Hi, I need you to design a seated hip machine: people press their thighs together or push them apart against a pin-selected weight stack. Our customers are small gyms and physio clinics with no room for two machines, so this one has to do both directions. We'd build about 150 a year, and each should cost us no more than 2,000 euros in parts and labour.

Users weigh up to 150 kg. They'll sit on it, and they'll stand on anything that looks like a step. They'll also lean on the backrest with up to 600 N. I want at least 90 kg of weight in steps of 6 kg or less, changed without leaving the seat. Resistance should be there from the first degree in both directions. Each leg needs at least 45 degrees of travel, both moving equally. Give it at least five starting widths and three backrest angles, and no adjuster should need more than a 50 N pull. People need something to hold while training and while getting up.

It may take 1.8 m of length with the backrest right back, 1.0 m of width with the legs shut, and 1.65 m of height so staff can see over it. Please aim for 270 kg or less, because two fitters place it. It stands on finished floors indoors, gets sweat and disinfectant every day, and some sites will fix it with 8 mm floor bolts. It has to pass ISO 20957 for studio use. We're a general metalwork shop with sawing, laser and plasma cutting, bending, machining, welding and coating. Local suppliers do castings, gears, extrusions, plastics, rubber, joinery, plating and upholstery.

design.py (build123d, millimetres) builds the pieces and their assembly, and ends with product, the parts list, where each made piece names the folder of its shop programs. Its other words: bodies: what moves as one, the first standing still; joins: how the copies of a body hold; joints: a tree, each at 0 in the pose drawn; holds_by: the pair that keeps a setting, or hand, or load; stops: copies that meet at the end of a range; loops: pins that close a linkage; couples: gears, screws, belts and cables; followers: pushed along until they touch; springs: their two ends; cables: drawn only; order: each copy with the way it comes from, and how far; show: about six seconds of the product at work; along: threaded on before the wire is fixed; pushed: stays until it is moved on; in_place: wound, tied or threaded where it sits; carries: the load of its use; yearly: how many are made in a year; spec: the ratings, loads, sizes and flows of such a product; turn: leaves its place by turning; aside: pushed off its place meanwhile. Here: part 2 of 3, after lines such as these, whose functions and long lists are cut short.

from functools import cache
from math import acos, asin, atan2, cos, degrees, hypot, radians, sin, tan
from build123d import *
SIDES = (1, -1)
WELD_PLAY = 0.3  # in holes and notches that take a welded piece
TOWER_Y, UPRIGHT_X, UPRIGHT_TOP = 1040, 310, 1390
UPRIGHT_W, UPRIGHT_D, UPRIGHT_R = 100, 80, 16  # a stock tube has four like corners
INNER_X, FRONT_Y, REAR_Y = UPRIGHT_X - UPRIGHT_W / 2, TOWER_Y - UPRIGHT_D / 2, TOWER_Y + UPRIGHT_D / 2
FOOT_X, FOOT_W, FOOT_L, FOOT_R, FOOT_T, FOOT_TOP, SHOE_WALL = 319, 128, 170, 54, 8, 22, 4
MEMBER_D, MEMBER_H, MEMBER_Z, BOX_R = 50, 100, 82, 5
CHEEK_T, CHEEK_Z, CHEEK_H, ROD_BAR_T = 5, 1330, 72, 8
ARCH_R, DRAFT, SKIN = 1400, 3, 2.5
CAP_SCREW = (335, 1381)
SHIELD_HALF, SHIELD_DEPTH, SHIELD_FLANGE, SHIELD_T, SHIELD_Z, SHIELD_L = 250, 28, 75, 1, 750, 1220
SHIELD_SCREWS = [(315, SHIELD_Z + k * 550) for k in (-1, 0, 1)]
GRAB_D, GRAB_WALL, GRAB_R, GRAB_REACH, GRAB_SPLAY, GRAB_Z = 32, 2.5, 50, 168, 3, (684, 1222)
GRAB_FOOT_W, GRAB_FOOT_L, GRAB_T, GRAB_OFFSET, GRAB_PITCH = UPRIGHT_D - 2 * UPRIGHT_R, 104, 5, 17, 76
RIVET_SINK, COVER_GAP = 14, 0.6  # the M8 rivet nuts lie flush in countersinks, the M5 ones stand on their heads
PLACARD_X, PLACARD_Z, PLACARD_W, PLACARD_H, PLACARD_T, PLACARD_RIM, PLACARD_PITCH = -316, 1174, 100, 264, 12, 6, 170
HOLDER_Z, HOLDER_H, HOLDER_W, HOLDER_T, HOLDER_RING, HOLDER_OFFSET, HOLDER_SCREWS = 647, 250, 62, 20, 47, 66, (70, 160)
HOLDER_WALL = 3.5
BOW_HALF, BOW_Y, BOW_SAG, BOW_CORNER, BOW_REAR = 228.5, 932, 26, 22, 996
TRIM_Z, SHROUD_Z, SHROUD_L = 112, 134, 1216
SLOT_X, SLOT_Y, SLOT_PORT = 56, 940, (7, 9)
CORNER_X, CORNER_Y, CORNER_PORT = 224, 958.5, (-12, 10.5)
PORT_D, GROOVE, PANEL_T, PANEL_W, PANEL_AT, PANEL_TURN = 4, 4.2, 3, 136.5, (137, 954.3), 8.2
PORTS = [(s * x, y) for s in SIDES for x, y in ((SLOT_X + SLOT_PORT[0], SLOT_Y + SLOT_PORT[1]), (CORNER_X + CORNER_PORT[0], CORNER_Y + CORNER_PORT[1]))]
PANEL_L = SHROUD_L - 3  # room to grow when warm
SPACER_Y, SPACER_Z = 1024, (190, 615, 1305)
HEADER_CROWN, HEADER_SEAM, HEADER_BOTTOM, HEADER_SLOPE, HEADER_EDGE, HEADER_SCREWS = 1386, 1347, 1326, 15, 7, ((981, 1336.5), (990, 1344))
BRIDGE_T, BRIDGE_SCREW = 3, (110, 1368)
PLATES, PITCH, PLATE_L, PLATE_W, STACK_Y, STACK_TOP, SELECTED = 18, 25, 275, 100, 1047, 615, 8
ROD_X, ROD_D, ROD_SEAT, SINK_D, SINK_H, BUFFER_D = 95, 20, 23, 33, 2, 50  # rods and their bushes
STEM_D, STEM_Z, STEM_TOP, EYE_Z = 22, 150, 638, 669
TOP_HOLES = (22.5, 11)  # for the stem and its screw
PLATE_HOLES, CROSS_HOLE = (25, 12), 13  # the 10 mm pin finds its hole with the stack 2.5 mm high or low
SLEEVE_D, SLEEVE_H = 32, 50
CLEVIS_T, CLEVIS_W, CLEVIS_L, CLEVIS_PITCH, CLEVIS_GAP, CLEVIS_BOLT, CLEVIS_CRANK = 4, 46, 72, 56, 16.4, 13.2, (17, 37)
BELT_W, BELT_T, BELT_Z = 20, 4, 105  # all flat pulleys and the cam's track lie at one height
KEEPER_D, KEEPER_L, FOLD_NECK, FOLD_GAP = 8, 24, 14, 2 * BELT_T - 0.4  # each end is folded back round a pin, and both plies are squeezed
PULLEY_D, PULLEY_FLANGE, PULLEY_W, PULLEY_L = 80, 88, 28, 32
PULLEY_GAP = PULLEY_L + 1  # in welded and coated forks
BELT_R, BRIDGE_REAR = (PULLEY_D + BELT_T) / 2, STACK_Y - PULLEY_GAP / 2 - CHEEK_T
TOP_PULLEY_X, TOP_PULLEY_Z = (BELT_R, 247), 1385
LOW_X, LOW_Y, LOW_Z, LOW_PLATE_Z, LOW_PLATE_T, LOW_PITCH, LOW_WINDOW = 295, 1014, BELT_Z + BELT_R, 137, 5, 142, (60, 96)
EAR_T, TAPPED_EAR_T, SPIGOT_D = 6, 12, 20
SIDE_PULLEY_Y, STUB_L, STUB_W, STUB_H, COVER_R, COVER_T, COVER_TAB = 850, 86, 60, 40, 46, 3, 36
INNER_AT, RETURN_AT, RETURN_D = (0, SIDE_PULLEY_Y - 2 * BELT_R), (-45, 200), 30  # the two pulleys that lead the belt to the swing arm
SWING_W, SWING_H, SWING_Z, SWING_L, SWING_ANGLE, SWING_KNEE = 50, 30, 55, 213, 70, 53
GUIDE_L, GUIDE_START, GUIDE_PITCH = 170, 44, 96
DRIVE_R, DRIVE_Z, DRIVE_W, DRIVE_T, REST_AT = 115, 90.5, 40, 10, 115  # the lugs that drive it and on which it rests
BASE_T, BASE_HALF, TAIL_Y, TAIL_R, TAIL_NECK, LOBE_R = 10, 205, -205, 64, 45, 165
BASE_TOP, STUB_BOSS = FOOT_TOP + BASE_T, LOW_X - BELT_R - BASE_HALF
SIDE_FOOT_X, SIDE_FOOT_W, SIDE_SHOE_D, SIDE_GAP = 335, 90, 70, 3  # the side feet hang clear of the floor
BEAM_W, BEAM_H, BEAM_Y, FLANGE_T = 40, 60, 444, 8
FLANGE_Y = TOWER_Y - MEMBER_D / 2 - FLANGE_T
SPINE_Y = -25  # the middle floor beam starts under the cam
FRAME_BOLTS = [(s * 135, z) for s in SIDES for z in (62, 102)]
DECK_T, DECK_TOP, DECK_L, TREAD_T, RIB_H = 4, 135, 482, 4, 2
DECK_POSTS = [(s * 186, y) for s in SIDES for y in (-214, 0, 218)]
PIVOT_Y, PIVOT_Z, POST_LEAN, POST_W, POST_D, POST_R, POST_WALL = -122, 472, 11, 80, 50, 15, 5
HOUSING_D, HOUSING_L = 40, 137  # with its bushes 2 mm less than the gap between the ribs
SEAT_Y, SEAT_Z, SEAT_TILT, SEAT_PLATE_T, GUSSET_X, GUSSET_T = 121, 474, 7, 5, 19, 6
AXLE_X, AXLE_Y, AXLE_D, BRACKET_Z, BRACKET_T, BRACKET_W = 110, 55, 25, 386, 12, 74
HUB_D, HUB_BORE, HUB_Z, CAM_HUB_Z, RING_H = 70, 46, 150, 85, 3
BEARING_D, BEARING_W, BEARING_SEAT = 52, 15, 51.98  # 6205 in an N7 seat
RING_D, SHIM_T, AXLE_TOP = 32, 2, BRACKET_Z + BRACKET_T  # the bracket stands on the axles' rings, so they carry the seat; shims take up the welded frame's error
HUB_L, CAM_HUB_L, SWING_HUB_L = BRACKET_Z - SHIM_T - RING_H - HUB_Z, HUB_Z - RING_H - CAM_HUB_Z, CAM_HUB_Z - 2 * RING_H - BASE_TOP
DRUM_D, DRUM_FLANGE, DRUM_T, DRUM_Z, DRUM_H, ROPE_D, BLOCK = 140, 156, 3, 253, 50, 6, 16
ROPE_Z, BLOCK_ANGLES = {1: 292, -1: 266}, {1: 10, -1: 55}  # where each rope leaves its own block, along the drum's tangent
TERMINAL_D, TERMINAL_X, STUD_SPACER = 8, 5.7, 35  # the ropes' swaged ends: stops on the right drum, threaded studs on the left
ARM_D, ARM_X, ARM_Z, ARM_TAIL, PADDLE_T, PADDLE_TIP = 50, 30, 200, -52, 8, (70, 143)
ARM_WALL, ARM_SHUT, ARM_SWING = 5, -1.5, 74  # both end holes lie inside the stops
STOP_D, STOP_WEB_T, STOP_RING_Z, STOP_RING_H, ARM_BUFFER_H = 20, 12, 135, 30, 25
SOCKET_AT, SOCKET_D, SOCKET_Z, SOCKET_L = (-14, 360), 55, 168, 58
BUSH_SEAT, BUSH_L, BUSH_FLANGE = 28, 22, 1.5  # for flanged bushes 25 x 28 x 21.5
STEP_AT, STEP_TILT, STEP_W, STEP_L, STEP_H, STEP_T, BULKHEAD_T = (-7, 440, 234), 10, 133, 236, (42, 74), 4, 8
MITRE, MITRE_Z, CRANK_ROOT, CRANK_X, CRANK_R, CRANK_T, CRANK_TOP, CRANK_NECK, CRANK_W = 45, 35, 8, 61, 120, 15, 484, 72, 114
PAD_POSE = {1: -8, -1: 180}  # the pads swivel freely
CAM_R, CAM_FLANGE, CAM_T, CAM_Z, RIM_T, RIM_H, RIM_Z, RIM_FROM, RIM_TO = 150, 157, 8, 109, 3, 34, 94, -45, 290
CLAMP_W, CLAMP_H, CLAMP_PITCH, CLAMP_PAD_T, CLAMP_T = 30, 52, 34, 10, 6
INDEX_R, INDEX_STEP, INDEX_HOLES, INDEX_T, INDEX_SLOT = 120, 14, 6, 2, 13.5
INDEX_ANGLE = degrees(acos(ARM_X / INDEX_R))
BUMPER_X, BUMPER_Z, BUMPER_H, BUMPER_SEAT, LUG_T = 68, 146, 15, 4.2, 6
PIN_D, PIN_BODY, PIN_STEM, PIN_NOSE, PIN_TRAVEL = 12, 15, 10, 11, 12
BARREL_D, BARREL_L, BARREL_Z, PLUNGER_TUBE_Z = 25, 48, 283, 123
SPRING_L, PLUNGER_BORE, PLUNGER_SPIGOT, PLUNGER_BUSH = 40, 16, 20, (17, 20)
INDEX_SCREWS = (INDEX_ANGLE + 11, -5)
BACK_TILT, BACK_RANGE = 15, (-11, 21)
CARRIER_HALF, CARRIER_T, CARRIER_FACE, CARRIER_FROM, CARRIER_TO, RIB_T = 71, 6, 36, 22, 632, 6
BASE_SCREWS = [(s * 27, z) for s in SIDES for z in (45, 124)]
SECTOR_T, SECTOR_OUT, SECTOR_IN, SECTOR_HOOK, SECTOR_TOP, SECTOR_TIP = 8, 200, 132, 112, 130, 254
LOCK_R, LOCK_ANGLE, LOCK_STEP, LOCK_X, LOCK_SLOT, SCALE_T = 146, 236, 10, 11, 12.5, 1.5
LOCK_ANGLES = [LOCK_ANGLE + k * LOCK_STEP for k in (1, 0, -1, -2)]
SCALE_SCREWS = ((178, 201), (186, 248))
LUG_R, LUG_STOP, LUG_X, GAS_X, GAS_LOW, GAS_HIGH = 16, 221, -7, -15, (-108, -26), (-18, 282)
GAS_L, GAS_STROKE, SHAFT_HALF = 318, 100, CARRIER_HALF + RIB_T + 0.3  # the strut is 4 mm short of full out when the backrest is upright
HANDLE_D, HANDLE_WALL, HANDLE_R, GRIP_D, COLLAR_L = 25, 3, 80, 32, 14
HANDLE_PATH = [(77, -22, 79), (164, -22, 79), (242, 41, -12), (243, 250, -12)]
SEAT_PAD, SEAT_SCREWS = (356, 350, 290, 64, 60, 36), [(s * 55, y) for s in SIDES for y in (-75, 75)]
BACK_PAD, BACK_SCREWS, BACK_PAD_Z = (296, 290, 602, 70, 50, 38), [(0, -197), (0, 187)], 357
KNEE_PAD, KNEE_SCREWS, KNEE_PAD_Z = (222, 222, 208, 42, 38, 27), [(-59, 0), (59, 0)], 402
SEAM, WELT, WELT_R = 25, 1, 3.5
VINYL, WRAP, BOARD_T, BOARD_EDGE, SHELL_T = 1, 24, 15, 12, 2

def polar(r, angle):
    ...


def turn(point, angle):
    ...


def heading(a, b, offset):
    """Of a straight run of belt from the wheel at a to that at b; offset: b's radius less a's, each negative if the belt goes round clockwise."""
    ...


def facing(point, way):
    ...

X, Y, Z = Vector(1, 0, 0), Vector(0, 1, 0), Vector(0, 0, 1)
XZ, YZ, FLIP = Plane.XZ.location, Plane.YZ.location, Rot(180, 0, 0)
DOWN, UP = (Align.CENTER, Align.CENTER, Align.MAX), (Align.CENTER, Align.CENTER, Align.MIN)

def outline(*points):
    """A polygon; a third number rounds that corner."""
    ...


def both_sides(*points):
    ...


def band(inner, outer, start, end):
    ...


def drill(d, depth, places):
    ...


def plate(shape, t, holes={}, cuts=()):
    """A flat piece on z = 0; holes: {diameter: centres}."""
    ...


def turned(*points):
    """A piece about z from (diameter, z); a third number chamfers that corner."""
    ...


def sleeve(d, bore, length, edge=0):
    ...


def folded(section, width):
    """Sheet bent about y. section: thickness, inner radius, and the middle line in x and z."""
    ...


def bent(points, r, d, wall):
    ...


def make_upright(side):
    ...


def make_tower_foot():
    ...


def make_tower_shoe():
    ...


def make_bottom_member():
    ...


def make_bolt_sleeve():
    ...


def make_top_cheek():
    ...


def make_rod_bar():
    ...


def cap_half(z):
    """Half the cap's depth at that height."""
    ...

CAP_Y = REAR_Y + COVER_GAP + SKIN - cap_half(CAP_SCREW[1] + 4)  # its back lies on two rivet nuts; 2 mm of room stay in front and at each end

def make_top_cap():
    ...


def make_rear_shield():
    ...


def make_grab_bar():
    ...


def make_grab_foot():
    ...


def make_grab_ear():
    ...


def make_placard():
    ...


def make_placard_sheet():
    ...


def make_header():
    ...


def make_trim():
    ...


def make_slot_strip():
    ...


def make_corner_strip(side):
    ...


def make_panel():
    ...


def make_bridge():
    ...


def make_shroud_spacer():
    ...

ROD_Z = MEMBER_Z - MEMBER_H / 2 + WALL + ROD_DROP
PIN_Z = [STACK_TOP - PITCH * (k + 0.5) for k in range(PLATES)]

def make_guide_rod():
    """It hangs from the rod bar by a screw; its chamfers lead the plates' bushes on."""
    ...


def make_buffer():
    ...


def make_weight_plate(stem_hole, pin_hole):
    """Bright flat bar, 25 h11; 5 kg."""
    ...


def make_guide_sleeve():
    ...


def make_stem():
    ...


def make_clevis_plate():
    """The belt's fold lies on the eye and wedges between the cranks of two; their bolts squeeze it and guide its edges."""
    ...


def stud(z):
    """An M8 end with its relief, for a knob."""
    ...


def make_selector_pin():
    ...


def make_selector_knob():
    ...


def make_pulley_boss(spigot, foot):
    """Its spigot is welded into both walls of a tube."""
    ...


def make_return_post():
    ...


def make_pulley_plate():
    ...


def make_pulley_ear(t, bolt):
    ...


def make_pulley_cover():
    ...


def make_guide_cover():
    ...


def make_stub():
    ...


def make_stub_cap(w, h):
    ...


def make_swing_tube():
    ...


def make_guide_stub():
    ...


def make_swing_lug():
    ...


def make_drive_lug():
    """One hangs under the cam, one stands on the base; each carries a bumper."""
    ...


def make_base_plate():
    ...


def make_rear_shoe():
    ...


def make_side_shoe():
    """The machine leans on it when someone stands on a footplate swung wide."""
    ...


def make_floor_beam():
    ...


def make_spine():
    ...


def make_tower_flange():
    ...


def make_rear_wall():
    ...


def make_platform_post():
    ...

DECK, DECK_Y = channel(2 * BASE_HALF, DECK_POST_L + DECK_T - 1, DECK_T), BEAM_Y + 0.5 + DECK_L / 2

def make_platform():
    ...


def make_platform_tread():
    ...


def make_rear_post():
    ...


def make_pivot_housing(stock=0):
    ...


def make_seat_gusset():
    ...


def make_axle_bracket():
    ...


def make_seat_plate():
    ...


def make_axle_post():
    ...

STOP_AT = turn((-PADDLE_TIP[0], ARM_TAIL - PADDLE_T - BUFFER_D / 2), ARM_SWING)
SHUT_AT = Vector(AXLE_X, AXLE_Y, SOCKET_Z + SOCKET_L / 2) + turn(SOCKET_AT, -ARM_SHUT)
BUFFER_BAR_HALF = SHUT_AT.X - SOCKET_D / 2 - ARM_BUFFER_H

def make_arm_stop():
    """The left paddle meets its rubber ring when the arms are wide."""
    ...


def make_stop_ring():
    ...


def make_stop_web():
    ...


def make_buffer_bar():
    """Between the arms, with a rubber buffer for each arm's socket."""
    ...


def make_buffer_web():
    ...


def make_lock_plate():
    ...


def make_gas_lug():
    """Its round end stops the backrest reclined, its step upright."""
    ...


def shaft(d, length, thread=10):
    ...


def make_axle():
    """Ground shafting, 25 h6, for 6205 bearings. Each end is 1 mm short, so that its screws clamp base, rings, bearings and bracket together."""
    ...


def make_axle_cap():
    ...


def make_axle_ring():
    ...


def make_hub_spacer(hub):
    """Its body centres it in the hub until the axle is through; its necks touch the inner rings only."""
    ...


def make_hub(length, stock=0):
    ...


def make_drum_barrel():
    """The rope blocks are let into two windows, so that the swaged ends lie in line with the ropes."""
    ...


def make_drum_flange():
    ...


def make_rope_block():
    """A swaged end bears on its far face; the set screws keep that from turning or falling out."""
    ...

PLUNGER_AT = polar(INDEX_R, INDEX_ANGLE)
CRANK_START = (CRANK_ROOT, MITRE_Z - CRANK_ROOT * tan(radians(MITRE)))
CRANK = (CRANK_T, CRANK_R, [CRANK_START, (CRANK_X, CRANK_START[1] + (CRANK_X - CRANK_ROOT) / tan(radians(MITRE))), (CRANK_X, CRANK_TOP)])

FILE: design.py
def make_pad_bracket():
    with BuildPart() as bracket:
        add(folded(CRANK, CRANK_W))
        with BuildSketch(Plane.YZ):
            add(both_sides((CRANK_NECK / 2, 0), (CRANK_NECK / 2, 240, 20), (CRANK_W / 2, 292, 20), (CRANK_W / 2, CRANK_TOP, 8)))
            with Locations(*[(0, KNEE_PAD_Z + z) for z, _ in KNEE_SCREWS]):
                Circle(4.5, mode=Mode.SUBTRACT)
        extrude(amount=100, both=True, mode=Mode.INTERSECT)
        with BuildSketch(Plane(Pos(CRANK_START[0], 0, CRANK_START[1]) * Rot(0, MITRE, 0) * YZ)):
            for s in SIDES:
                add(outline((s * 20, 0), (s * CRANK_NECK / 2, 16), (s * CRANK_NECK / 2, 0)))
        extrude(amount=CRANK_T, both=True, mode=Mode.SUBTRACT)
    return bracket.part


# Cam and pull pins
def make_cam_disc():
    notch = Rot(0, 0, RIM_TO) * Pos(CAM_R, CLAMP_W / 2 + 1) * Rectangle(2 * CLAMP_PAD_T, CLAMP_W + WELD_PLAY)
    return plate(Circle(CAM_R - RIM_T - 0.2), CAM_T, {HUB_D + WELD_PLAY: [(0, 0)], 6: [polar(INDEX_R, a) for a in INDEX_SCREWS]}, [notch, *slots(INDEX_R, INDEX_ANGLES, INDEX_SLOT)])


INDEX_ANGLES = [INDEX_ANGLE - k * INDEX_STEP for k in range(INDEX_HOLES)]


def slots(r, angles, width):
    return [Rot(0, 0, a) * Pos(r, 0) * SlotOverall(width + 4, width) for a in angles]


def scale_plate(span, t, screws, r, angles, width, ticks):
    """A bright plate with a slot and an engraved tick for each position."""
    with BuildSketch() as shape:
        add(band(*span))
        fillet(shape.vertices(), 5)
    cuts = slots(r, angles, width)
    with BuildPart() as scale:
        add(plate(shape.sketch, t, {6.6: screws}, cuts))
        with BuildSketch(Plane.XY.offset(t)), Locations(*[Rot(0, 0, a) * Pos(sum(ticks) / 2, 0) for a in angles]):
            Rectangle(ticks[1] - ticks[0], 0.3)
        extrude(amount=-0.3, mode=Mode.SUBTRACT)
    return scale.part


INDEX_TICKS, SCALE_TICKS = (96, 107), (166, 178)


def make_index_plate():
    return scale_plate((92, 138, -12, 94), INDEX_T, [polar(INDEX_R, a) for a in INDEX_SCREWS], INDEX_R, INDEX_ANGLES, INDEX_SLOT, INDEX_TICKS)


def make_cam_rim():
    return plate(band(CAM_R - RIM_T, CAM_R, RIM_FROM, RIM_TO), RIM_H)


def make_cam_flange():
    return plate(band(CAM_R - RIM_T - 3, CAM_FLANGE, RIM_FROM, RIM_TO), RIM_T)


def make_clamp(t, hole):
    return plate(RectangleRounded(CLAMP_W, CLAMP_H, 5), t, {hole: [(0, k * CLAMP_PITCH / 2) for k in SIDES]})


def make_stop_lug():
    return plate(both_sides((22, CAM_Z + CAM_T - BUMPER_Z), (22, 22, 15)), LUG_T, {5: [(0, 0)]})


def make_plunger_tube():
    """The plunger runs in a bush at its foot, clear of the bore; a spigot centres the barrel."""
    (seat, deep), top, spigot = PLUNGER_BUSH, BARREL_Z - PLUNGER_TUBE_Z, PLUNGER_SPIGOT - 0.1
    return turned((seat, 0, 0.5), (BARREL_D, 0, 0.5), (BARREL_D, top), (spigot, top), (spigot, top + 2.5), (PLUNGER_BORE, top + 2.5), (PLUNGER_BORE, deep), (seat, deep))


def make_pin_barrel():
    stop, seat = 2 + PIN_TRAVEL, 2 + SPRING_L
    return turned((PLUNGER_SPIGOT, 0), (BARREL_D, 0, 0.5), (BARREL_D, BARREL_L, 0.5), (PIN_STEM + 0.2, BARREL_L), (PIN_STEM + 0.2, seat), (13.5, seat), (13.5, stop), (PIN_BODY + 0.5, stop), (PIN_BODY + 0.5, 3), (PLUNGER_SPIGOT, 3))


PLUNGER_REACH, LOCK_REACH = BARREL_Z - CAM_Z, LOCK_X + 1.5 * SECTOR_T


def make_pull_pin(reach):
    """z = 0 is the barrel's mouth. The tapered nose finds a hole that is 3 mm off."""
    nose = PIN_NOSE - reach
    return turned((0, -reach), (PIN_D, -reach, 2.5), (PIN_D, nose), (PIN_BODY, nose, 0.5), (PIN_BODY, 2), (PIN_STEM, 2), (PIN_STEM, BARREL_L), *stud(BARREL_L))


def make_pin_spring():
    return sleeve(13, 10.6, SPRING_L)


def make_plunger_knob():
    return turned((8, 0), (19, 0, 0.5), (19, 14), (14, 18), (14, 29), (34, 32), (34, 39, 1.5), (0, 39), (0, 16), (8, 16))


def make_lock_knob():
    """Knurled."""
    return turned((8, 0), (42, 0, 1.5), (42, 21, 1.5), (0, 21), (0, 16), (8, 16))


# Backrest, about its pivot
CARRIER_REAR = CARRIER_FACE - CARRIER_T


def make_carrier():
    holes = {9: [(x, BACK_PAD_Z + y) for x, y in BACK_SCREWS], 6: BASE_SCREWS}
    return plate(both_sides((CARRIER_HALF, CARRIER_FROM), (CARRIER_HALF, CARRIER_TO)), CARRIER_T, holes)


def make_rib():
    return plate(outline((CARRIER_FACE, -30, 28), (CARRIER_FACE, CARRIER_TO), (8, CARRIER_TO, 10), (-55, 30, 15), (-24, -30, 22)), RIB_T, {AXLE_D + 0.3: [(0, 0)]})


def make_back_shaft():
    """It passes through both ribs; the caps bear on its ends."""
    return shaft(24.95, 2 * SHAFT_HALF)


def make_sector_base():
    return plate(both_sides((40, 24, 8), (40, 140, 8)), CARRIER_T, {6.6: BASE_SCREWS})


def make_sector():
    root = CARRIER_REAR - CARRIER_T
    under = turn(GAS_LOW, -BACK_RANGE[1])[1] + LUG_R
    corner = 180 + BACK_TILT - degrees(asin(SECTOR_TOP / SECTOR_OUT))
    throat = polar(SECTOR_IN, 180 - degrees(asin(under / SECTOR_IN)))
    foot = ((root - under * sin(radians(BACK_TILT))) / cos(radians(BACK_TILT)), under)
    with BuildSketch() as sector:
        add([band(SECTOR_IN, SECTOR_OUT, corner, SECTOR_TIP), band(SECTOR_HOOK, SECTOR_IN, LUG_STOP - BACK_RANGE[0], SECTOR_TIP)])
        add(outline(foot, turn((root, SECTOR_TOP), BACK_TILT), polar(SECTOR_OUT, corner), throat))
        for point, r in (polar(SECTOR_OUT, corner), 40), (throat, 10), (polar(SECTOR_OUT, SECTOR_TIP), 8):
            fillet(sector.vertices().sort_by_distance(point)[0], r)
    return plate(sector.sketch, SECTOR_T, {6.6: [polar(*SCALE_SCREWS[0])], 6: [polar(*SCALE_SCREWS[1])]}, slots(LOCK_R, LOCK_ANGLES, LOCK_SLOT))


def make_back_scale():
    return scale_plate((SECTOR_IN + 1, SECTOR_OUT - 5, 196, SECTOR_TIP - 1), SCALE_T, [polar(*p) for p in SCALE_SCREWS], LOCK_R, LOCK_ANGLES, LOCK_SLOT, SCALE_TICKS)


def make_peg():
    return turned((6, 0), (16, 0, 0.5), (16, 32, 1.5), (0, 32), (0, 15), (6, 15))


STUD_L = CARRIER_HALF + GAS_X - 3.5


def make_gas_stud():
    return turned((0, 0), (14, 0), (14, STUD_L, 1), (6.1, STUD_L), (6.1, STUD_L - 3), (5, STUD_L - 3), (5, STUD_L - 16), (0, STUD_L - 16))


def handle_path(side):
    return [Vector(side * x, y, z) for x, y, z in HANDLE_PATH]


def make_handle(side):
    return bent(handle_path(side), HANDLE_R, HANDLE_D, HANDLE_WALL)


def make_handle_gusset():
    return plate(outline((0, 0), (0, -26), (5, -26), (28, -5), (28, 0)), RIB_T)


GRIP_BEND = (Vector(HANDLE_PATH[2]) - HANDLE_PATH[1]).get_angle(Vector(HANDLE_PATH[3]) - HANDLE_PATH[2])


def grip_plane(side):
    """At the collar, where the last bend starts: x along the handle, and the bend in xy."""
    _, a, b, c = handle_path(side)
    return Plane(origin=b - (b - a).normalized() * HANDLE_R * tan(radians(GRIP_BEND / 2)), x_dir=b - a, z_dir=(b - a).cross(c - b))


def collar_blank():
    return sleeve(35, HANDLE_D + 1, COLLAR_L, 0.5)


def make_collar():
    with BuildPart() as collar:
        add(collar_blank())
        drill(3, 8, [facing((17.5, 0, COLLAR_L / 2), X)])
    return collar.part


def make_end_cap():
    return turned((0, -12), (HANDLE_D - 2 * HANDLE_WALL - 0.2, -12, 0.5), (HANDLE_D - 2 * HANDLE_WALL - 0.2, 0), (35, 0), (35, 8, 1), (0, 8))


# Pads: vinyl over foam, wrapped round a plywood board, and a flat cover over its back
def pad_plan(pad, inset):
    start, end, length, _, corner, _ = pad
    r = max(corner - inset, 5)
    return both_sides((start / 2 - inset, inset - length / 2, r), (end / 2 - inset, length / 2 - inset, r))


@cache
def cushion(pad, inset):
    with BuildPart() as body:
        with BuildSketch(Plane.XY.offset(inset)):
            add(pad_plan(pad, inset))
        extrude(amount=pad[3] - 2 * inset)
        fillet(body.edges().group_by(Axis.Z)[-1], pad[5] - inset)
        fillet(body.edges().group_by(Axis.Z)[0], BOARD_EDGE + VINYL - inset)
    return body.part

def seamed(pad, inset):
    """The cushion with its two seams, as low beads."""
    with BuildPart() as body:
        add(cushion(pad, inset))
        for s in SIDES:
            ring = section(cushion(pad, WELT_R - WELT), Plane.YZ.offset(s * (pad[1] / 2 - SEAM)), mode=Mode.PRIVATE)
            with BuildLine() as seam:
                add(ring.edges().filter_by(lambda e: e.center().Z > BOARD_EDGE + VINYL))
            with BuildSketch(Plane(seam.wire() @ 0, z_dir=seam.wire() % 0)):
                Circle(WELT_R - inset)
            sweep(path=seam.wire())
    return body.part


def make_cover(pad):
    with BuildPart() as cover:
        add(seamed(pad, 0))
        add([seamed(pad, VINYL), plate(pad_plan(pad, WRAP), VINYL)], mode=Mode.SUBTRACT)
    return cover.part


def make_foam(pad):
    with BuildPart() as foam:
        add(cushion(pad, VINYL))
        split(bisect_by=Plane.XY.offset(BOARD_T))
    return foam.part


def make_board(pad, screws):
    with BuildPart() as board:
        add([cushion(pad, VINYL), plate(pad_plan(pad, WRAP + 1), VINYL)])
        split(bisect_by=Plane.XY.offset(BOARD_T), keep=Keep.BOTTOM)
        drill(10, BOARD_T, [(x, y, BOARD_T) for x, y in screws])
    return board.part


def make_shell(pad, screws):
    return plate(pad_plan(pad, BOARD_EDGE + 1), SHELL_T, {9: screws})


def make_back_shell():
    """Two more holes clear the tips of the upper sector screws."""
    return make_shell(BACK_PAD, BACK_SCREWS + [(x, z - BACK_PAD_Z) for x, z in BASE_SCREWS[1::2]])


# Bought parts
def socketed(body, top, key):
    with BuildPart() as screw:
        add(body)
        with BuildSketch(Plane.XY.offset(top)):
            RegularPolygon(key / 2, 6, major_radius=False)
        extrude(amount=-0.5 * key, mode=Mode.SUBTRACT)
    return screw.part

def button_screw(d, length):
    """ISO 7380."""
    head, k, key = {4: (7.6, 2.2, 2.5), 5: (9.5, 2.75, 3), 6: (10.5, 3.3, 4), 8: (14, 4.4, 5), 10: (17.5, 5.5, 6)}[d]
    with BuildPart() as screw:
        with BuildSketch(Plane.XZ):
            with BuildLine():
                Polyline((0.2 * head, k), (0, k), (0, -length), (d / 2, -length), (d / 2, 0), (head / 2, 0), (head / 2, 0.15 * k))
                RadiusArc((head / 2, 0.15 * k), (0.2 * head, k), -0.6 * head)
            make_face()
        revolve(axis=Axis.Z)
    return socketed(screw.part, k, key)


def cap_screw(length):
    """ISO 4762 M10."""
    return socketed(turned((0, -length), (10, -length), (10, 0), (16, 0), (16, 10, 1), (0, 10)), 10, 8)


def set_screw(d, length):
    """ISO 4026."""
    return socketed(turned((0, -length), (d, -length, 0.6), (d, 0), (0, 0)), 0, d / 2)


def shoulder_screw(length):
    """ISO 7379, shoulder 6, M5."""
    return socketed(turned((0, -9.5), (5, -9.5), (5, 0), (6, 0), (6, length), (10, length), (10, length + 4.5, 0.4), (0, length + 4.5)), length + 4.5, 3)


def tapping_screw(length):
    return turned((0, -length), (1, -length), (4.8, 4 - length), (4.8, 0), (9.1, 0), (9.1, 4, 1.5), (0, 4))


def nut(d, lock=True):
    """ISO 7040, or ISO 4032."""
    flats, h, top = {5: (8, 4.7, 6.2), 6: (10, 5.2, 7), 8: (13, 6.8, 9.2), 10: (16, 8.4, 11.4)}[d]
    body = plate(RegularPolygon(flats / 2, 6, major_radius=False), h, {d: [(0, 0)]})
    return body + sleeve(0.9 * flats, d, top) if lock else body


def rivet_nut():
    """M8, countersunk. Rivet nuts are drawn as before they are set."""
    return turned((8, -18.5), (10.9, -18.5), (10.9, (10.9 - RIVET_SINK) / 2), (RIVET_SINK, 0), (9, 0), (9, -10.5), (8, -10.5))


def cover_nut():
    """M5, reduced head."""
    return turned((5, -11.9), (6.9, -11.9), (6.9, 0), (7.9, 0), (7.9, COVER_GAP), (5.6, COVER_GAP), (5.6, -6.4), (5, -6.4))


def pulley():
    """Moulded, ribbed and crowned; the outer rings of its two 6200 bearings, 30 x 9, are drawn as part of it."""
    w, tread, r = PULLEY_W / 2, BELT_W / 2 + 1, PULLEY_D / 2
    half = [(r - 0.4, tread), (PULLEY_FLANGE / 2, tread + 1), (PULLEY_FLANGE / 2, w), (15, w), (15, w - 1), (8.5, w - 1), (8.5, w - 10), (13, w - 10)]
    with BuildPart() as wheel:
        with BuildSketch(Plane.XZ):
            with BuildLine():
                Polyline(*half, *[(x, -z) for x, z in reversed(half)])
                ThreePointArc((r - 0.4, -tread), (r, 0), half[0])
            make_face()
        revolve(axis=Axis.Z)
        with BuildSketch(Plane.XY.offset(2), Plane(FLIP).offset(2)), PolarLocations(0, 15):
            add(band(19, r - 4, -9, 9))
        extrude(amount=w, mode=Mode.SUBTRACT)
    return wheel.part


def holder_plan(inset, back):
    with BuildSketch() as plan:
        with Locations((-HOLDER_OFFSET, 0)):
            Circle(HOLDER_RING - inset)
            Rectangle(HOLDER_OFFSET - back, HOLDER_W - 2 * inset, align=(Align.MIN, Align.CENTER))
    return plan.sketch


def bottle_holder():
    lip, shelf, ring = -60, HOLDER_WALL + 1, HOLDER_H - 52
    side = outline((5, 0), (5, HOLDER_H), (-120, HOLDER_H), (-120, ring + 3), (-HOLDER_T, ring, 5), (-HOLDER_T, shelf, 3), (lip + shelf, shelf, 3), (lip + shelf, 46, 1.5), (lip, 46, 1.5), (lip, 0, 7))
    with BuildPart() as holder:
        extrude(XZ * side, HOLDER_RING + 2, both=True)
        with BuildPart(mode=Mode.INTERSECT):
            extrude(Pos(0, 0, ring - 6) * holder_plan(0, 0), 60)
            with Locations((-HOLDER_OFFSET, 0, ring - 6)):
                Cylinder(HOLDER_RING + 1, 34, align=UP)  # the band round the ring's lower half
            Box(-lip + 1, HOLDER_W, HOLDER_H, align=(Align.MAX, Align.CENTER, Align.MIN))
        extrude(Pos(0, 0, HOLDER_H) * holder_plan(HOLDER_WALL, HOLDER_T), -54, mode=Mode.SUBTRACT)
        with BuildSketch(Plane.YZ), Locations((0, HOLDER_H / 2)):  # the hollow back, with two screw bosses
            RectangleRounded(HOLDER_W - 2 * HOLDER_WALL, HOLDER_H - 2 * HOLDER_WALL, 3)
            with Locations(*[(0, z - HOLDER_H / 2) for z in HOLDER_SCREWS]):
                Circle(6, mode=Mode.SUBTRACT)
        extrude(amount=HOLDER_WALL - HOLDER_T, mode=Mode.SUBTRACT)
        drill(5.8, HOLDER_T, [facing((0, 0, z), X) for z in HOLDER_SCREWS])
    return holder.part


def bumper():
    return turned((5.3, 0), (30, 0), (25, BUMPER_H, 1), (11, BUMPER_H), (11, BUMPER_SEAT), (5.3, BUMPER_SEAT))


def rope_end(length):
    """A swaged terminal about the middle of its block; its mouth, where the rope comes in from -z, is flush with the block."""
    return turned((0, -BLOCK), (TERMINAL_D, -BLOCK, 1), (TERMINAL_D, length, 0.6), (0, length))


def bush(bore, outside, flange):
    """Sold oversize for an H7 seat; drawn as pressed in."""
    return turned((bore, -20), (outside, -20, 0.6), (outside, 0), (flange, 0), (flange, BUSH_FLANGE), (bore, BUSH_FLANGE))


def eye_bolt():
    """DIN 444 M10 x 45, threaded to the eye, about which it is drawn; it takes up 10 mm of belt."""
    with BuildPart() as bolt:
        Cylinder(9, 12, rotation=(0, 90, 0))
        Cylinder(5, 45, align=DOWN)
        drill(10.2, 20, [facing((10, 0, 0), X)])
    return bolt.part


def gas_end(rod):
    """Gas spring 6/15 with eyes: each half from its eye along x."""
    with BuildPart() as half:
        Cylinder(6, 6)
        Box(16, 9.6, 6, align=(Align.MIN, Align.CENTER, Align.CENTER))
        Hole(3.05)
        add(facing((16, 0, 0), X) * (sleeve(6, 0, GAS_STROKE + 30) if rod else turned((0, 0), (15, 0, 2), (15, 180, 1), (6.2, 180), (6.2, 6), (0, 6))))
    return half.part


def grip():
    skip = degrees(COLLAR_L / 2 / (HANDLE_R - GRIP_D / 2))
    with BuildPart() as rubber:
        with BuildLine() as path:
            bend = CenterArc((0, HANDLE_R), HANDLE_R, skip - 90, GRIP_BEND - skip)
            Line(bend @ 1, grip_plane(1).to_local_coords(handle_path(1)[3]))
        with BuildSketch(Plane(bend @ 0, z_dir=bend % 0)):
            Circle(GRIP_D / 2)
            Circle(HANDLE_D / 2, mode=Mode.SUBTRACT)
        sweep(path=path.wire())
    return rubber.part


def belt_fold(tail):
    """Round the keeper pin, which it grips; both plies run out along -y."""
    r = KEEPER_D / 2 + BELT_T
    with BuildSketch() as fold:
        Circle(r)
        add(both_sides((BELT_T, -tail), (BELT_T, -FOLD_NECK), polar(r, -17)))
        Circle(KEEPER_D / 2 - 0.1, mode=Mode.SUBTRACT)
    return fold.sketch


CAM_FOLD = Rot(0, 0, RIM_TO) * Pos(CAM_R + BELT_T, CLAMP_W + 1 + FOLD_NECK)


def belt_on_cam():
    return plate([band(CAM_R, CAM_R + BELT_T, RUNS[-1] - 90 + 360, RIM_TO), CAM_FOLD * belt_fold(CLAMP_W + FOLD_NECK + 20)], BELT_W)


# Places
TOWER, STACK_AT = Pos(0, TOWER_Y, 0), Pos(0, STACK_Y, 0)
PIVOT = Pos(0, PIVOT_Y, PIVOT_Z)
BACK, POST = PIVOT * Rot(BACK_TILT, 0, 0), PIVOT * Rot(-POST_LEAN, 0, 0)
ARMS = {s: Pos(s * AXLE_X, AXLE_Y, 0) for s in SIDES}
CAM = ARMS[1]
HALF_TURN = {1: Pos(), -1: Rot(0, 0, 180)}
SWIVELS = {s: ARMS[s] * Pos(s * SOCKET_AT[0], SOCKET_AT[1], SOCKET_Z + SOCKET_L + BUSH_FLANGE) * Rot(0, 0, PAD_POSE[s]) for s in SIDES}
STEPS = {s: ARMS[s] * Pos(s * STEP_AT[0], *STEP_AT[1:]) * Rot(STEP_TILT, 0, 0) * Pos(0, STEP_L / 2, 0) for s in SIDES}
BLOCKS = [ARMS[s] * Rot(0, 0, 90 - s * (90 - BLOCK_ANGLES[way])) * Pos((DRUM_D + ROPE_D) / 2 - TERMINAL_X, -s * way * BLOCK, ROPE_Z[s * way]) for s in SIDES for way in SIDES]
TERMINALS = [b * facing((TERMINAL_X, 0, 0), -s * way * Y) for b, (s, way) in zip(BLOCKS, [(s, way) for s in SIDES for way in SIDES])]
GRABS = {s: Pos(s * INNER_X, TOWER_Y - GRAB_FOOT_W / 2, 0) * Rot(0, 0, s * GRAB_SPLAY) * Pos(-s * GRAB_OFFSET, 0, 0) for s in SIDES}
RIVET_NUTS = [facing((s * INNER_X, TOWER_Y, z + k * GRAB_PITCH / 2), -s * X) for s in SIDES for z in GRAB_Z for k in SIDES]
RIVET_NUTS += [facing((LOW_X, FRONT_Y, LOW_PLATE_Z + k * LOW_PITCH / 2), -Y) for k in SIDES]
COVER_NUTS = [facing((s * x, REAR_Y, z), Y) for s in SIDES for x, z in (*SHIELD_SCREWS, CAP_SCREW)] + [facing((s * INNER_X, SPACER_Y, z), -s * X) for s in SIDES for z in SPACER_Z]
COVER_NUTS += [facing((PLACARD_X, FRONT_Y, PLACARD_Z + k * PLACARD_PITCH / 2), -Y) for k in SIDES] + [facing((-UPRIGHT_X - UPRIGHT_W / 2, TOWER_Y, HOLDER_Z + z), -X) for z in HOLDER_SCREWS]
STUB = Plane((BASE_HALF, SIDE_PULLEY_Y, BASE_TOP + STUB_H / 2), Y, X).location
SPINE = Pos(0, FLANGE_Y, BASE_TOP + STUB_H / 2) * XZ
SWING = CAM * Rot(0, 0, SWING_ANGLE + 90) * Pos(0, 0, SWING_Z) * XZ  # z along the tube, y up
GUIDE = SWING * Pos(0, 0, SWING_L) * Rot(0, SWING_KNEE, 0)
GUIDES_AT = [tuple((GUIDE * Pos(0, 0, GUIDE_START + k * GUIDE_PITCH)).position)[:2] for k in (1, 0)]
FLAT_AT = [(BASE_HALF + STUB_BOSS, SIDE_PULLEY_Y), INNER_AT, RETURN_AT, *GUIDES_AT]
PULLEYS = [Pos(x, STACK_Y, TOP_PULLEY_Z) * XZ for x in TOP_PULLEY_X] + [Pos(LOW_X, LOW_Y, LOW_Z) * YZ] + [Pos(*p, BELT_Z) for p in FLAT_AT]
RUNS = [heading(a, b, offset) for a, b, offset in zip(FLAT_AT[1:], [*FLAT_AT[2:], (AXLE_X, AXLE_Y)], (0, -2 * BELT_R, 0, CAM_R + BELT_T / 2 + BELT_R))]
FOLDS = [STACK_AT * Plane((0, 0, EYE_Z + CLEVIS_CRANK[0]), X, Y).location, CAM * Pos(0, 0, BELT_Z) * CAM_FOLD]
DRIVE_BUMPERS = [SWING * Plane((BUMPER_H - SWING_W / 2, DRIVE_Z - SWING_Z, DRIVE_R), -Z, -X).location, GUIDE * Plane((BUMPER_H + SWING_W / 2, BASE_TOP + CAM_Z - DRIVE_Z - SWING_Z, REST_AT), Z, -X).location]
ARM_BUFFERS = [facing((s * BUFFER_BAR_HALF, SHUT_AT.Y, SHUT_AT.Z), s * X) for s in SIDES]
CLAMP = CAM * Rot(0, 0, RIM_TO) * Pos(CAM_R, CLAMP_W / 2 + 1, BELT_Z) * YZ
BUMPER = CAM * Rot(0, 0, -ARM_SWING) * Pos(BUMPER_X, ARM_TAIL - PADDLE_T - BUMPER_H, BUMPER_Z) * Rot(0, 0, 180) * XZ
BARRELS = [CAM * Pos(*PLUNGER_AT, BARREL_Z), PIVOT * Pos(LOCK_X + SECTOR_T, *polar(LOCK_R, LOCK_ANGLE)) * YZ]
SELECTOR = Pos(0, STACK_Y - PLATE_W / 2, PIN_Z[SELECTED - 1]) * XZ
SEAT = Pos(0, SEAT_Y, SEAT_Z) * Rot(SEAT_TILT, 0, 0) * Pos(0, 0, SHELL_T)
BACKREST = BACK * Pos(0, CARRIER_FACE + SHELL_T, BACK_PAD_Z) * Rot(0, 0, 180) * XZ
KNEES = [SWIVELS[s] * Pos(CRANK_X - CRANK_T / 2 - SHELL_T, 0, KNEE_PAD_Z) * Rot(0, -90, 0) for s in SIDES]
PAD_SCREWS = [pad * Pos(x, y, 0) for pad, screws in ((SEAT, SEAT_SCREWS), (BACKREST, BACK_SCREWS), *[(k, KNEE_SCREWS) for k in KNEES]) for x, y in screws]
GAS_EYES = [(PIVOT * Pos(GAS_X, *GAS_LOW)).position, (BACK * Pos(GAS_X, *GAS_HIGH)).position]
COLLARS = [Plane(p.origin, p.z_dir * s, -p.x_dir).location * Pos(0, 0, -COLLAR_L / 2) for s, p in zip(SIDES, map(grip_plane, SIDES))]
AXLE_BEARINGS = [ARMS[s] * Pos(0, 0, z + k * (length - BEARING_W)) for s, z, length in ((1, HUB_Z, HUB_L), (-1, HUB_Z, HUB_L), (1, CAM_HUB_Z, CAM_HUB_L), (1, BASE_TOP + RING_H, SWING_HUB_L)) for k in (0, 1)]
CAPS = [a * Pos(0, 0, AXLE_TOP) for a in ARMS.values()] + [PIVOT * facing((s * SHAFT_HALF, 0, 0), s * X) for s in SIDES] + [a * Pos(0, 0, FOOT_TOP) * FLIP for a in ARMS.values()]
PLACARD, HOLDER = Pos(PLACARD_X, FRONT_Y - COVER_GAP, PLACARD_Z) * XZ, Pos(-UPRIGHT_X - UPRIGHT_W / 2 - COVER_GAP, TOWER_Y, HOLDER_Z)


def times(piece, places):
    return [place * piece for place in places]


def up(z, places):
    return [place * Pos(0, 0, z) for place in places]


if __name__ == "__main__":
    assembly = Compound(children=[
        Pos(UPRIGHT_X, TOWER_Y, 0) * make_upright(1),  # Right upright-1
        Pos(-UPRIGHT_X, TOWER_Y, 0) * make_upright(-1),  # Left upright-1
        *times(make_tower_foot(), [Pos(s * FOOT_X, TOWER_Y, FOOT_TOP - FOOT_T) * HALF_TURN[s] for s in SIDES]),  # Tower foot
        *times(make_tower_shoe(), [Pos(s * FOOT_X, TOWER_Y, 0) * HALF_TURN[s] for s in SIDES]),  # Tower shoe
        TOWER * Pos(0, 0, MEMBER_Z) * make_bottom_member(),  # Bottom member-1
        *times(make_bolt_sleeve(), [Pos(x, TOWER_Y + MEMBER_D / 2, z) * XZ for x, z in FRAME_BOLTS]),  # Bolt sleeve
        *times(make_top_cheek(), [STACK_AT * Pos(0, y, CHEEK_Z) * XZ for y in (-PULLEY_GAP / 2, PULLEY_GAP / 2 + CHEEK_T)]),  # Top cheek
        STACK_AT * Pos(0, 0, CHEEK_Z - ROD_BAR_T) * make_rod_bar(),  # Rod bar-1
        Pos(0, CAP_Y, 0) * make_top_cap(),  # Top cap-1
        *times(button_screw(5, 16), [facing((s * CAP_SCREW[0], CAP_Y + cap_half(CAP_SCREW[1] - 7), CAP_SCREW[1]), Y) for s in SIDES]),  # Cap screw

        Pos(0, REAR_Y + COVER_GAP + SHIELD_T / 2, SHIELD_Z) * Rot(-90, 0, 0) * make_rear_shield(),  # Rear shield-1
        *times(button_screw(5, 16), [facing((s * x, REAR_Y + COVER_GAP + SHIELD_T, z), Y) for s in SIDES for x, z in SHIELD_SCREWS]),  # Shield screw
        *times(make_grab_bar(), [GRABS[s] * Pos(0, -GRAB_T, 0) for s in SIDES]),  # Grab bar
        *times(make_grab_ear(), [GRABS[s] * Pos(0, 0, z) * XZ * Rot(0, 0, -s * 90) for s in SIDES for z in GRAB_Z]),  # Grab ear
        *times(make_grab_foot(), [Plane((s * INNER_X, TOWER_Y, z), Y, -s * X).location for s in SIDES for z in GRAB_Z]),  # Grab foot
        *times(rivet_nut(), RIVET_NUTS),  # Rivet nut
        *times(cover_nut(), COVER_NUTS),  # Cover nut
        *times(button_screw(8, 25), up(GRAB_T, RIVET_NUTS)),  # Flange screw
        PLACARD * make_placard(),  # Placard-1
        PLACARD * Pos(0, 0, PLACARD_T - 3) * make_placard_sheet(),  # Placard sheet-1
        HOLDER * bottle_holder(),  # Bottle holder-1
        *times(button_screw(5, 20), [PLACARD * Pos(0, k * PLACARD_PITCH / 2, PLACARD_T - 7) for k in SIDES]),  # Placard screw
        *times(button_screw(5, 35), [HOLDER * facing((-HOLDER_T, 0, z), -X) for z in HOLDER_SCREWS]),  # Holder screw
        Pos(0, BOW_Y, 0) * make_header(),  # Header-1

        *times(button_screw(5, 12), [facing((s * (BOW_HALF + 0.1 - (z - HEADER_BOTTOM) * tan(radians(DRAFT))), y, z), s * X) for s in SIDES for y, z in HEADER_SCREWS]),  # Header screw
        Pos(0, BOW_Y, TRIM_Z) * make_trim(),  # Trim-1
        *times(make_slot_strip(), [Pos(SLOT_X, SLOT_Y, SHROUD_Z), Pos(-SLOT_X, SLOT_Y, SHROUD_Z + SHROUD_L) * Rot(0, 180, 0)]),  # Slot strip
        Pos(CORNER_X, CORNER_Y, SHROUD_Z) * make_corner_strip(1),  # Right corner strip-1
        Pos(-CORNER_X, CORNER_Y, SHROUD_Z) * make_corner_strip(-1),  # Left corner strip-1
        *times(make_panel(), [Pos(s * PANEL_AT[0], PANEL_AT[1], SHROUD_Z + PANEL_L / 2) * Rot(0, 0, s * PANEL_TURN) * XZ * Pos(0, 0, -PANEL_T / 2) for s in SIDES]),  # Panel
        Pos(0, BRIDGE_REAR, SHROUD_Z + SHROUD_L) * Rot(0, 0, 90) * make_bridge(),  # Bridge-1
        *times(tapping_screw(25), [Pos(*p, TRIM_Z + 12) * FLIP for p in PORTS] + [Pos(*p, SHROUD_Z + SHROUD_L + BRIDGE_T) for p in PORTS]),  # Strip screw
        *times(button_screw(5, 8), [facing((s * BRIDGE_SCREW[0], BRIDGE_REAR - BRIDGE_T, BRIDGE_SCREW[1]), -Y) for s in SIDES]),  # Bridge screw
        *times(make_shroud_spacer(), [facing((s * CORNER_X, SPACER_Y, z), s * X) for s in SIDES for z in SPACER_Z]),  # Shroud spacer
        *times(button_screw(5, 50), [facing((s * (CORNER_X - 3), SPACER_Y, z), -s * X) for s in SIDES for z in SPACER_Z]),  # Shroud screw
        *times(make_guide_rod(), [Pos(s * ROD_X, STACK_Y, ROD_Z) for s in SIDES]),  # Guide rod
        *times(button_screw(10, 20), [Pos(s * ROD_X, STACK_Y, CHEEK_Z) for s in SIDES]),  # Rod screw
        *times(make_buffer(), [Pos(s * ROD_X, STACK_Y, MEMBER_Z + MEMBER_H / 2) for s in SIDES]),  # Buffer
        STACK_AT * Pos(0, 0, PIN_Z[0]) * make_weight_plate(*TOP_HOLES),  # Top plate-1
        *times(make_weight_plate(*PLATE_HOLES), [Pos(0, STACK_Y, z) for z in PIN_Z[1:]]),  # Weight plate
        *times(make_guide_sleeve(), [Pos(s * ROD_X, STACK_Y, STACK_TOP - SINK_H) for s in SIDES]),  # Guide sleeve
        *times(bush(ROD_D + 0.06, ROD_SEAT, 30), [Pos(s * ROD_X, STACK_Y, z + PITCH / 2 - SINK_H + SLEEVE_H * (z == PIN_Z[0])) for z in PIN_Z for s in SIDES]),  # Plate bush
        STACK_AT * make_stem(),  # Stem-1
        facing((0, STACK_Y - PLATE_W / 2, PIN_Z[0]), -Y) * button_screw(10, 60),  # Stem screw-1
        STACK_AT * Pos(0, 0, EYE_Z) * eye_bolt(),  # Eye bolt-1
        STACK_AT * Pos(0, 0, STEM_TOP) * nut(10, lock=False),  # Eye nut-1
        *times(make_clevis_plate(), [Plane((0, STACK_Y, EYE_Z), Z, s * X).location for s in SIDES]),  # Clevis plate
        STACK_AT * facing((CLEVIS_GAP / 2 + CLEVIS_T, 0, EYE_Z), X) * button_screw(10, 40),  # Clevis bolt-1
        *times(sleeve(20, 10.5, 2), [STACK_AT * facing((s * CLEVIS_GAP / 2, 0, EYE_Z), -s * X) for s in SIDES]),  # Clevis washer
        *times(button_screw(6, 25), [STACK_AT * facing((FOLD_GAP / 2 + CLEVIS_T, s * CLEVIS_BOLT, EYE_Z + CLEVIS_PITCH), X) for s in SIDES]),  # Belt bolt
        *times(nut(6), [STACK_AT * facing((-FOLD_GAP / 2 - CLEVIS_T, s * CLEVIS_BOLT, EYE_Z + CLEVIS_PITCH), -X) for s in SIDES]),  # Belt nut
        FOLDS[0] * Pos(0, 0, -BELT_W / 2) * plate(belt_fold(CLEVIS_L - CLEVIS_CRANK[0] + 6), BELT_W),  # Belt end-1
        *times(sleeve(KEEPER_D, 0, KEEPER_L, 0.8), up(-KEEPER_L / 2, FOLDS)),  # Keeper pin
        SELECTOR * make_selector_pin(),  # Selector pin-1
        SELECTOR * make_selector_knob(),  # Selector knob-1
        SELECTOR * sleeve(20, 10, 5),  # Pin magnet-1
        *times(pulley(), PULLEYS),  # Pulley
        *times(sleeve(16.4, 10, PULLEY_L), up(-PULLEY_L / 2, PULLEYS)),  # Pulley bearing inner
        *times(button_screw(10, 55), up(PULLEY_GAP / 2 + CHEEK_T, [p * FLIP for p in PULLEYS[:2]])),  # Top pulley bolt
        PULLEYS[2] * Pos(0, 0, PULLEY_GAP / 2 + EAR_T) * button_screw(10, 50),  # Low pulley bolt-1
        *times(sleeve(16, 10.2, (PULLEY_GAP - PULLEY_L) / 2), up(PULLEY_L / 2, [PULLEYS[2], PULLEYS[2] * FLIP])),  # Pulley shim
        *times(button_screw(10, 45), up(PULLEY_L / 2, PULLEYS[4:6])),  # Inner pulley bolt
        *times(button_screw(10, 50), up(PULLEY_L / 2 + COVER_T, [PULLEYS[3], *PULLEYS[6:]])),  # Flat pulley bolt
        Pos(LOW_X, FRONT_Y, LOW_PLATE_Z) * XZ * make_pulley_plate(),  # Pulley plate-1
        PULLEYS[2] * Pos(0, 0, PULLEY_GAP / 2) * make_pulley_ear(EAR_T, 10.2),  # Pulley ear-1
        PULLEYS[2] * Pos(0, 0, -PULLEY_GAP / 2 - TAPPED_EAR_T) * make_pulley_ear(TAPPED_EAR_T, 10),  # Tapped ear-1
        *times(make_pulley_boss(STUB_H, BASE_TOP), [Pos(*p, BASE_TOP) for p in FLAT_AT[:2]]),  # Pulley boss
        Pos(*RETURN_AT, BASE_TOP) * make_return_post(),  # Return post-1
        PULLEYS[3] * Pos(0, 0, PULLEY_L / 2) * Rot(0, 0, -45) * make_pulley_cover(),  # Pulley cover-1
        STUB * make_stub(),  # Stub-1
        *times(make_stub_cap(STUB_W, STUB_H), [STUB * Pos(0, 0, STUB_L), SPINE * Pos(0, 0, FLANGE_Y - SPINE_Y)]),  # Stub cap
        CAM * Pos(0, 0, BASE_TOP + RING_H) * make_hub(SWING_HUB_L),  # Swing hub-1
        SWING * make_swing_tube(),  # Swing tube-1
        SWING * Plane((-SWING_W / 2, 0, DRIVE_R), Z, -X).location * make_swing_lug(),  # Swing lug-1
        GUIDE * make_guide_stub(),  # Guide stub-1
        GUIDE * Pos(0, 0, GUIDE_L) * make_stub_cap(SWING_W, SWING_H),  # Swing cap-1
        *times(make_pulley_boss(SWING_H, SWING_Z - SWING_H / 2), [Pos(*p, SWING_Z - SWING_H / 2) for p in GUIDES_AT]),  # Guide boss
        PULLEYS[7] * Rot(0, 0, SWING_ANGLE + SWING_KNEE - 90) * Pos(0, GUIDE_PITCH / 2, PULLEY_L / 2) * make_guide_cover(),  # Guide cover-1
        *times(make_drive_lug(), up(-DRIVE_T, DRIVE_BUMPERS)),  # Drive lug
        *times(bumper(), DRIVE_BUMPERS),  # Drive bumper
        Pos(0, 0, FOOT_TOP) * make_base_plate(),  # Base plate-1
        Pos(0, TAIL_Y, 0) * make_rear_shoe(),  # Rear shoe-1
        *times(make_side_shoe(), [Pos(s * SIDE_FOOT_X, AXLE_Y, SIDE_GAP) for s in SIDES]),  # Side shoe
        *times(make_floor_beam(), [Pos(s * (BASE_HALF - BEAM_W / 2), FLANGE_Y, BASE_TOP + BEAM_H / 2) * XZ for s in SIDES]),  # Floor beam
        SPINE * make_spine(),  # Spine-1
        Pos(0, FLANGE_Y + FLANGE_T, 0) * XZ * make_tower_flange(),  # Tower flange-1
        *times(cap_screw(70), [facing((x, FLANGE_Y, z), -Y) for x, z in FRAME_BOLTS]),  # Frame bolt
        *times(nut(10), [facing((x, TOWER_Y + MEMBER_D / 2, z), Y) for x, z in FRAME_BOLTS] + up(PULLEY_GAP / 2 + CHEEK_T, PULLEYS[:2]) + [STACK_AT * facing((-CLEVIS_GAP / 2 - CLEVIS_T, 0, EYE_Z), -X)]),  # Lock nut
        Pos(0, BEAM_Y, 0) * XZ * make_rear_wall(),  # Rear wall-1
        *times(make_platform_post(), [Pos(x, DECK_Y + y, BASE_TOP + BEAM_H) for x, y in DECK_POSTS]),  # Platform post
        Pos(0, DECK_Y, DECK_TOP) * make_platform(),  # Platform-1
        Pos(0, DECK_Y, DECK_TOP) * make_platform_tread(),  # Platform tread-1
        *times(button_screw(4, 16), [Pos(x, DECK_Y + y, DECK_TOP + TREAD_T) for x, y in DECK_POSTS]),  # Platform screw
        POST * make_rear_post(),  # Rear post-1
        PIVOT * Pos(-HOUSING_L / 2, 0, 0) * YZ * make_pivot_housing(),  # Pivot housing-1
        *times(make_seat_gusset(), [Pos(x, 0, 0) * YZ for x in (GUSSET_X, -GUSSET_X - GUSSET_T)]),  # Seat gusset
        Pos(0, AXLE_Y, BRACKET_Z) * make_axle_bracket(),  # Axle bracket-1
        SEAT * Pos(0, 0, -SHELL_T - SEAT_PLATE_T) * make_seat_plate(),  # Seat plate-1
        ARMS[-1] * Pos(0, 0, BASE_TOP) * make_axle_post(),  # Axle post-1
        ARMS[-1] * Pos(*STOP_AT, BASE_TOP) * make_arm_stop(),  # Arm stop-1
        Plane(ARMS[-1].position + Z * BASE_TOP, (*STOP_AT, 0), Vector(*STOP_AT).cross(Z)).location * Pos(0, 0, -STOP_WEB_T / 2) * make_stop_web(),  # Stop web-1
        ARMS[-1] * Pos(*STOP_AT, STOP_RING_Z) * make_stop_ring(),  # Stop ring-1
        Pos(0, SHUT_AT.Y + STOP_WEB_T / 2, 0) * XZ * make_buffer_web(),  # Buffer web-1
        ARM_BUFFERS[1] * FLIP * make_buffer_bar(),  # Buffer bar-1
        *times(turned((6.4, 0), (BUFFER_D, 0), (43, ARM_BUFFER_H, 2), (13, ARM_BUFFER_H), (13, 7), (6.4, 7)), ARM_BUFFERS),  # Arm buffer
        *times(button_screw(6, 16), up(7, ARM_BUFFERS)),  # Buffer screw
        PIVOT * Pos(LOCK_X, 0, 0) * YZ * make_lock_plate(),  # Lock plate-1
        PIVOT * Pos(LUG_X, 0, 0) * YZ * make_gas_lug(),  # Gas lug-1
        *times(make_axle(), up(FOOT_TOP + 1, ARMS.values())),  # Axle
        *times(make_axle_cap(), CAPS),  # Axle cap
        *times(button_screw(10, 25), up(5, CAPS)),  # Axle screw

        *times(make_axle_ring(), [*[CAM * Pos(0, 0, z) for z in (BASE_TOP, CAM_HUB_Z - RING_H)], *up(HUB_Z - RING_H, ARMS.values()), *up(HUB_Z + HUB_L, ARMS.values())]),  # Axle ring
        *times(sleeve(35, AXLE_D + 0.2, SHIM_T), up(BRACKET_Z - SHIM_T, ARMS.values())),  # Axle shim
        *times(sleeve(BEARING_D, 34.2, BEARING_W), AXLE_BEARINGS),  # Hub bearing outer
        *times(sleeve(33.6, AXLE_D, BEARING_W), AXLE_BEARINGS),  # Hub bearing inner
        *times(make_hub_spacer(HUB_L), up(HUB_Z + BEARING_W, ARMS.values())),  # Hub spacer
        CAM * Pos(0, 0, CAM_HUB_Z + BEARING_W) * make_hub_spacer(CAM_HUB_L),  # Cam spacer-1
        CAM * Pos(0, 0, BASE_TOP + RING_H + BEARING_W) * make_hub_spacer(SWING_HUB_L),  # Swing spacer-1
        *times(make_hub(HUB_L), up(HUB_Z, ARMS.values())),  # Hub
        *times(make_drum_barrel(), up(DRUM_Z, [ARMS[1], ARMS[-1] * Rot(0, 0, 180 - sum(BLOCK_ANGLES.values()))])),  # Drum barrel
        *times(make_drum_flange(), [a * Pos(0, 0, z) for a in ARMS.values() for z in (DRUM_Z - DRUM_T, DRUM_Z + DRUM_H)]),  # Drum flange
        *times(make_rope_block(), BLOCKS),  # Rope block
        *times(set_screw(8, 6), [b * facing((TERMINAL_X + TERMINAL_D / 2 + 6, k * BLOCK / 2, 0), X) for b in BLOCKS for k in SIDES]),  # Rope screw
        *times(rope_end(BLOCK + 2) + Pos(0, 0, BLOCK) * sleeve(12, 0, 8, 0.5), TERMINALS[:2]),  # Rope stop
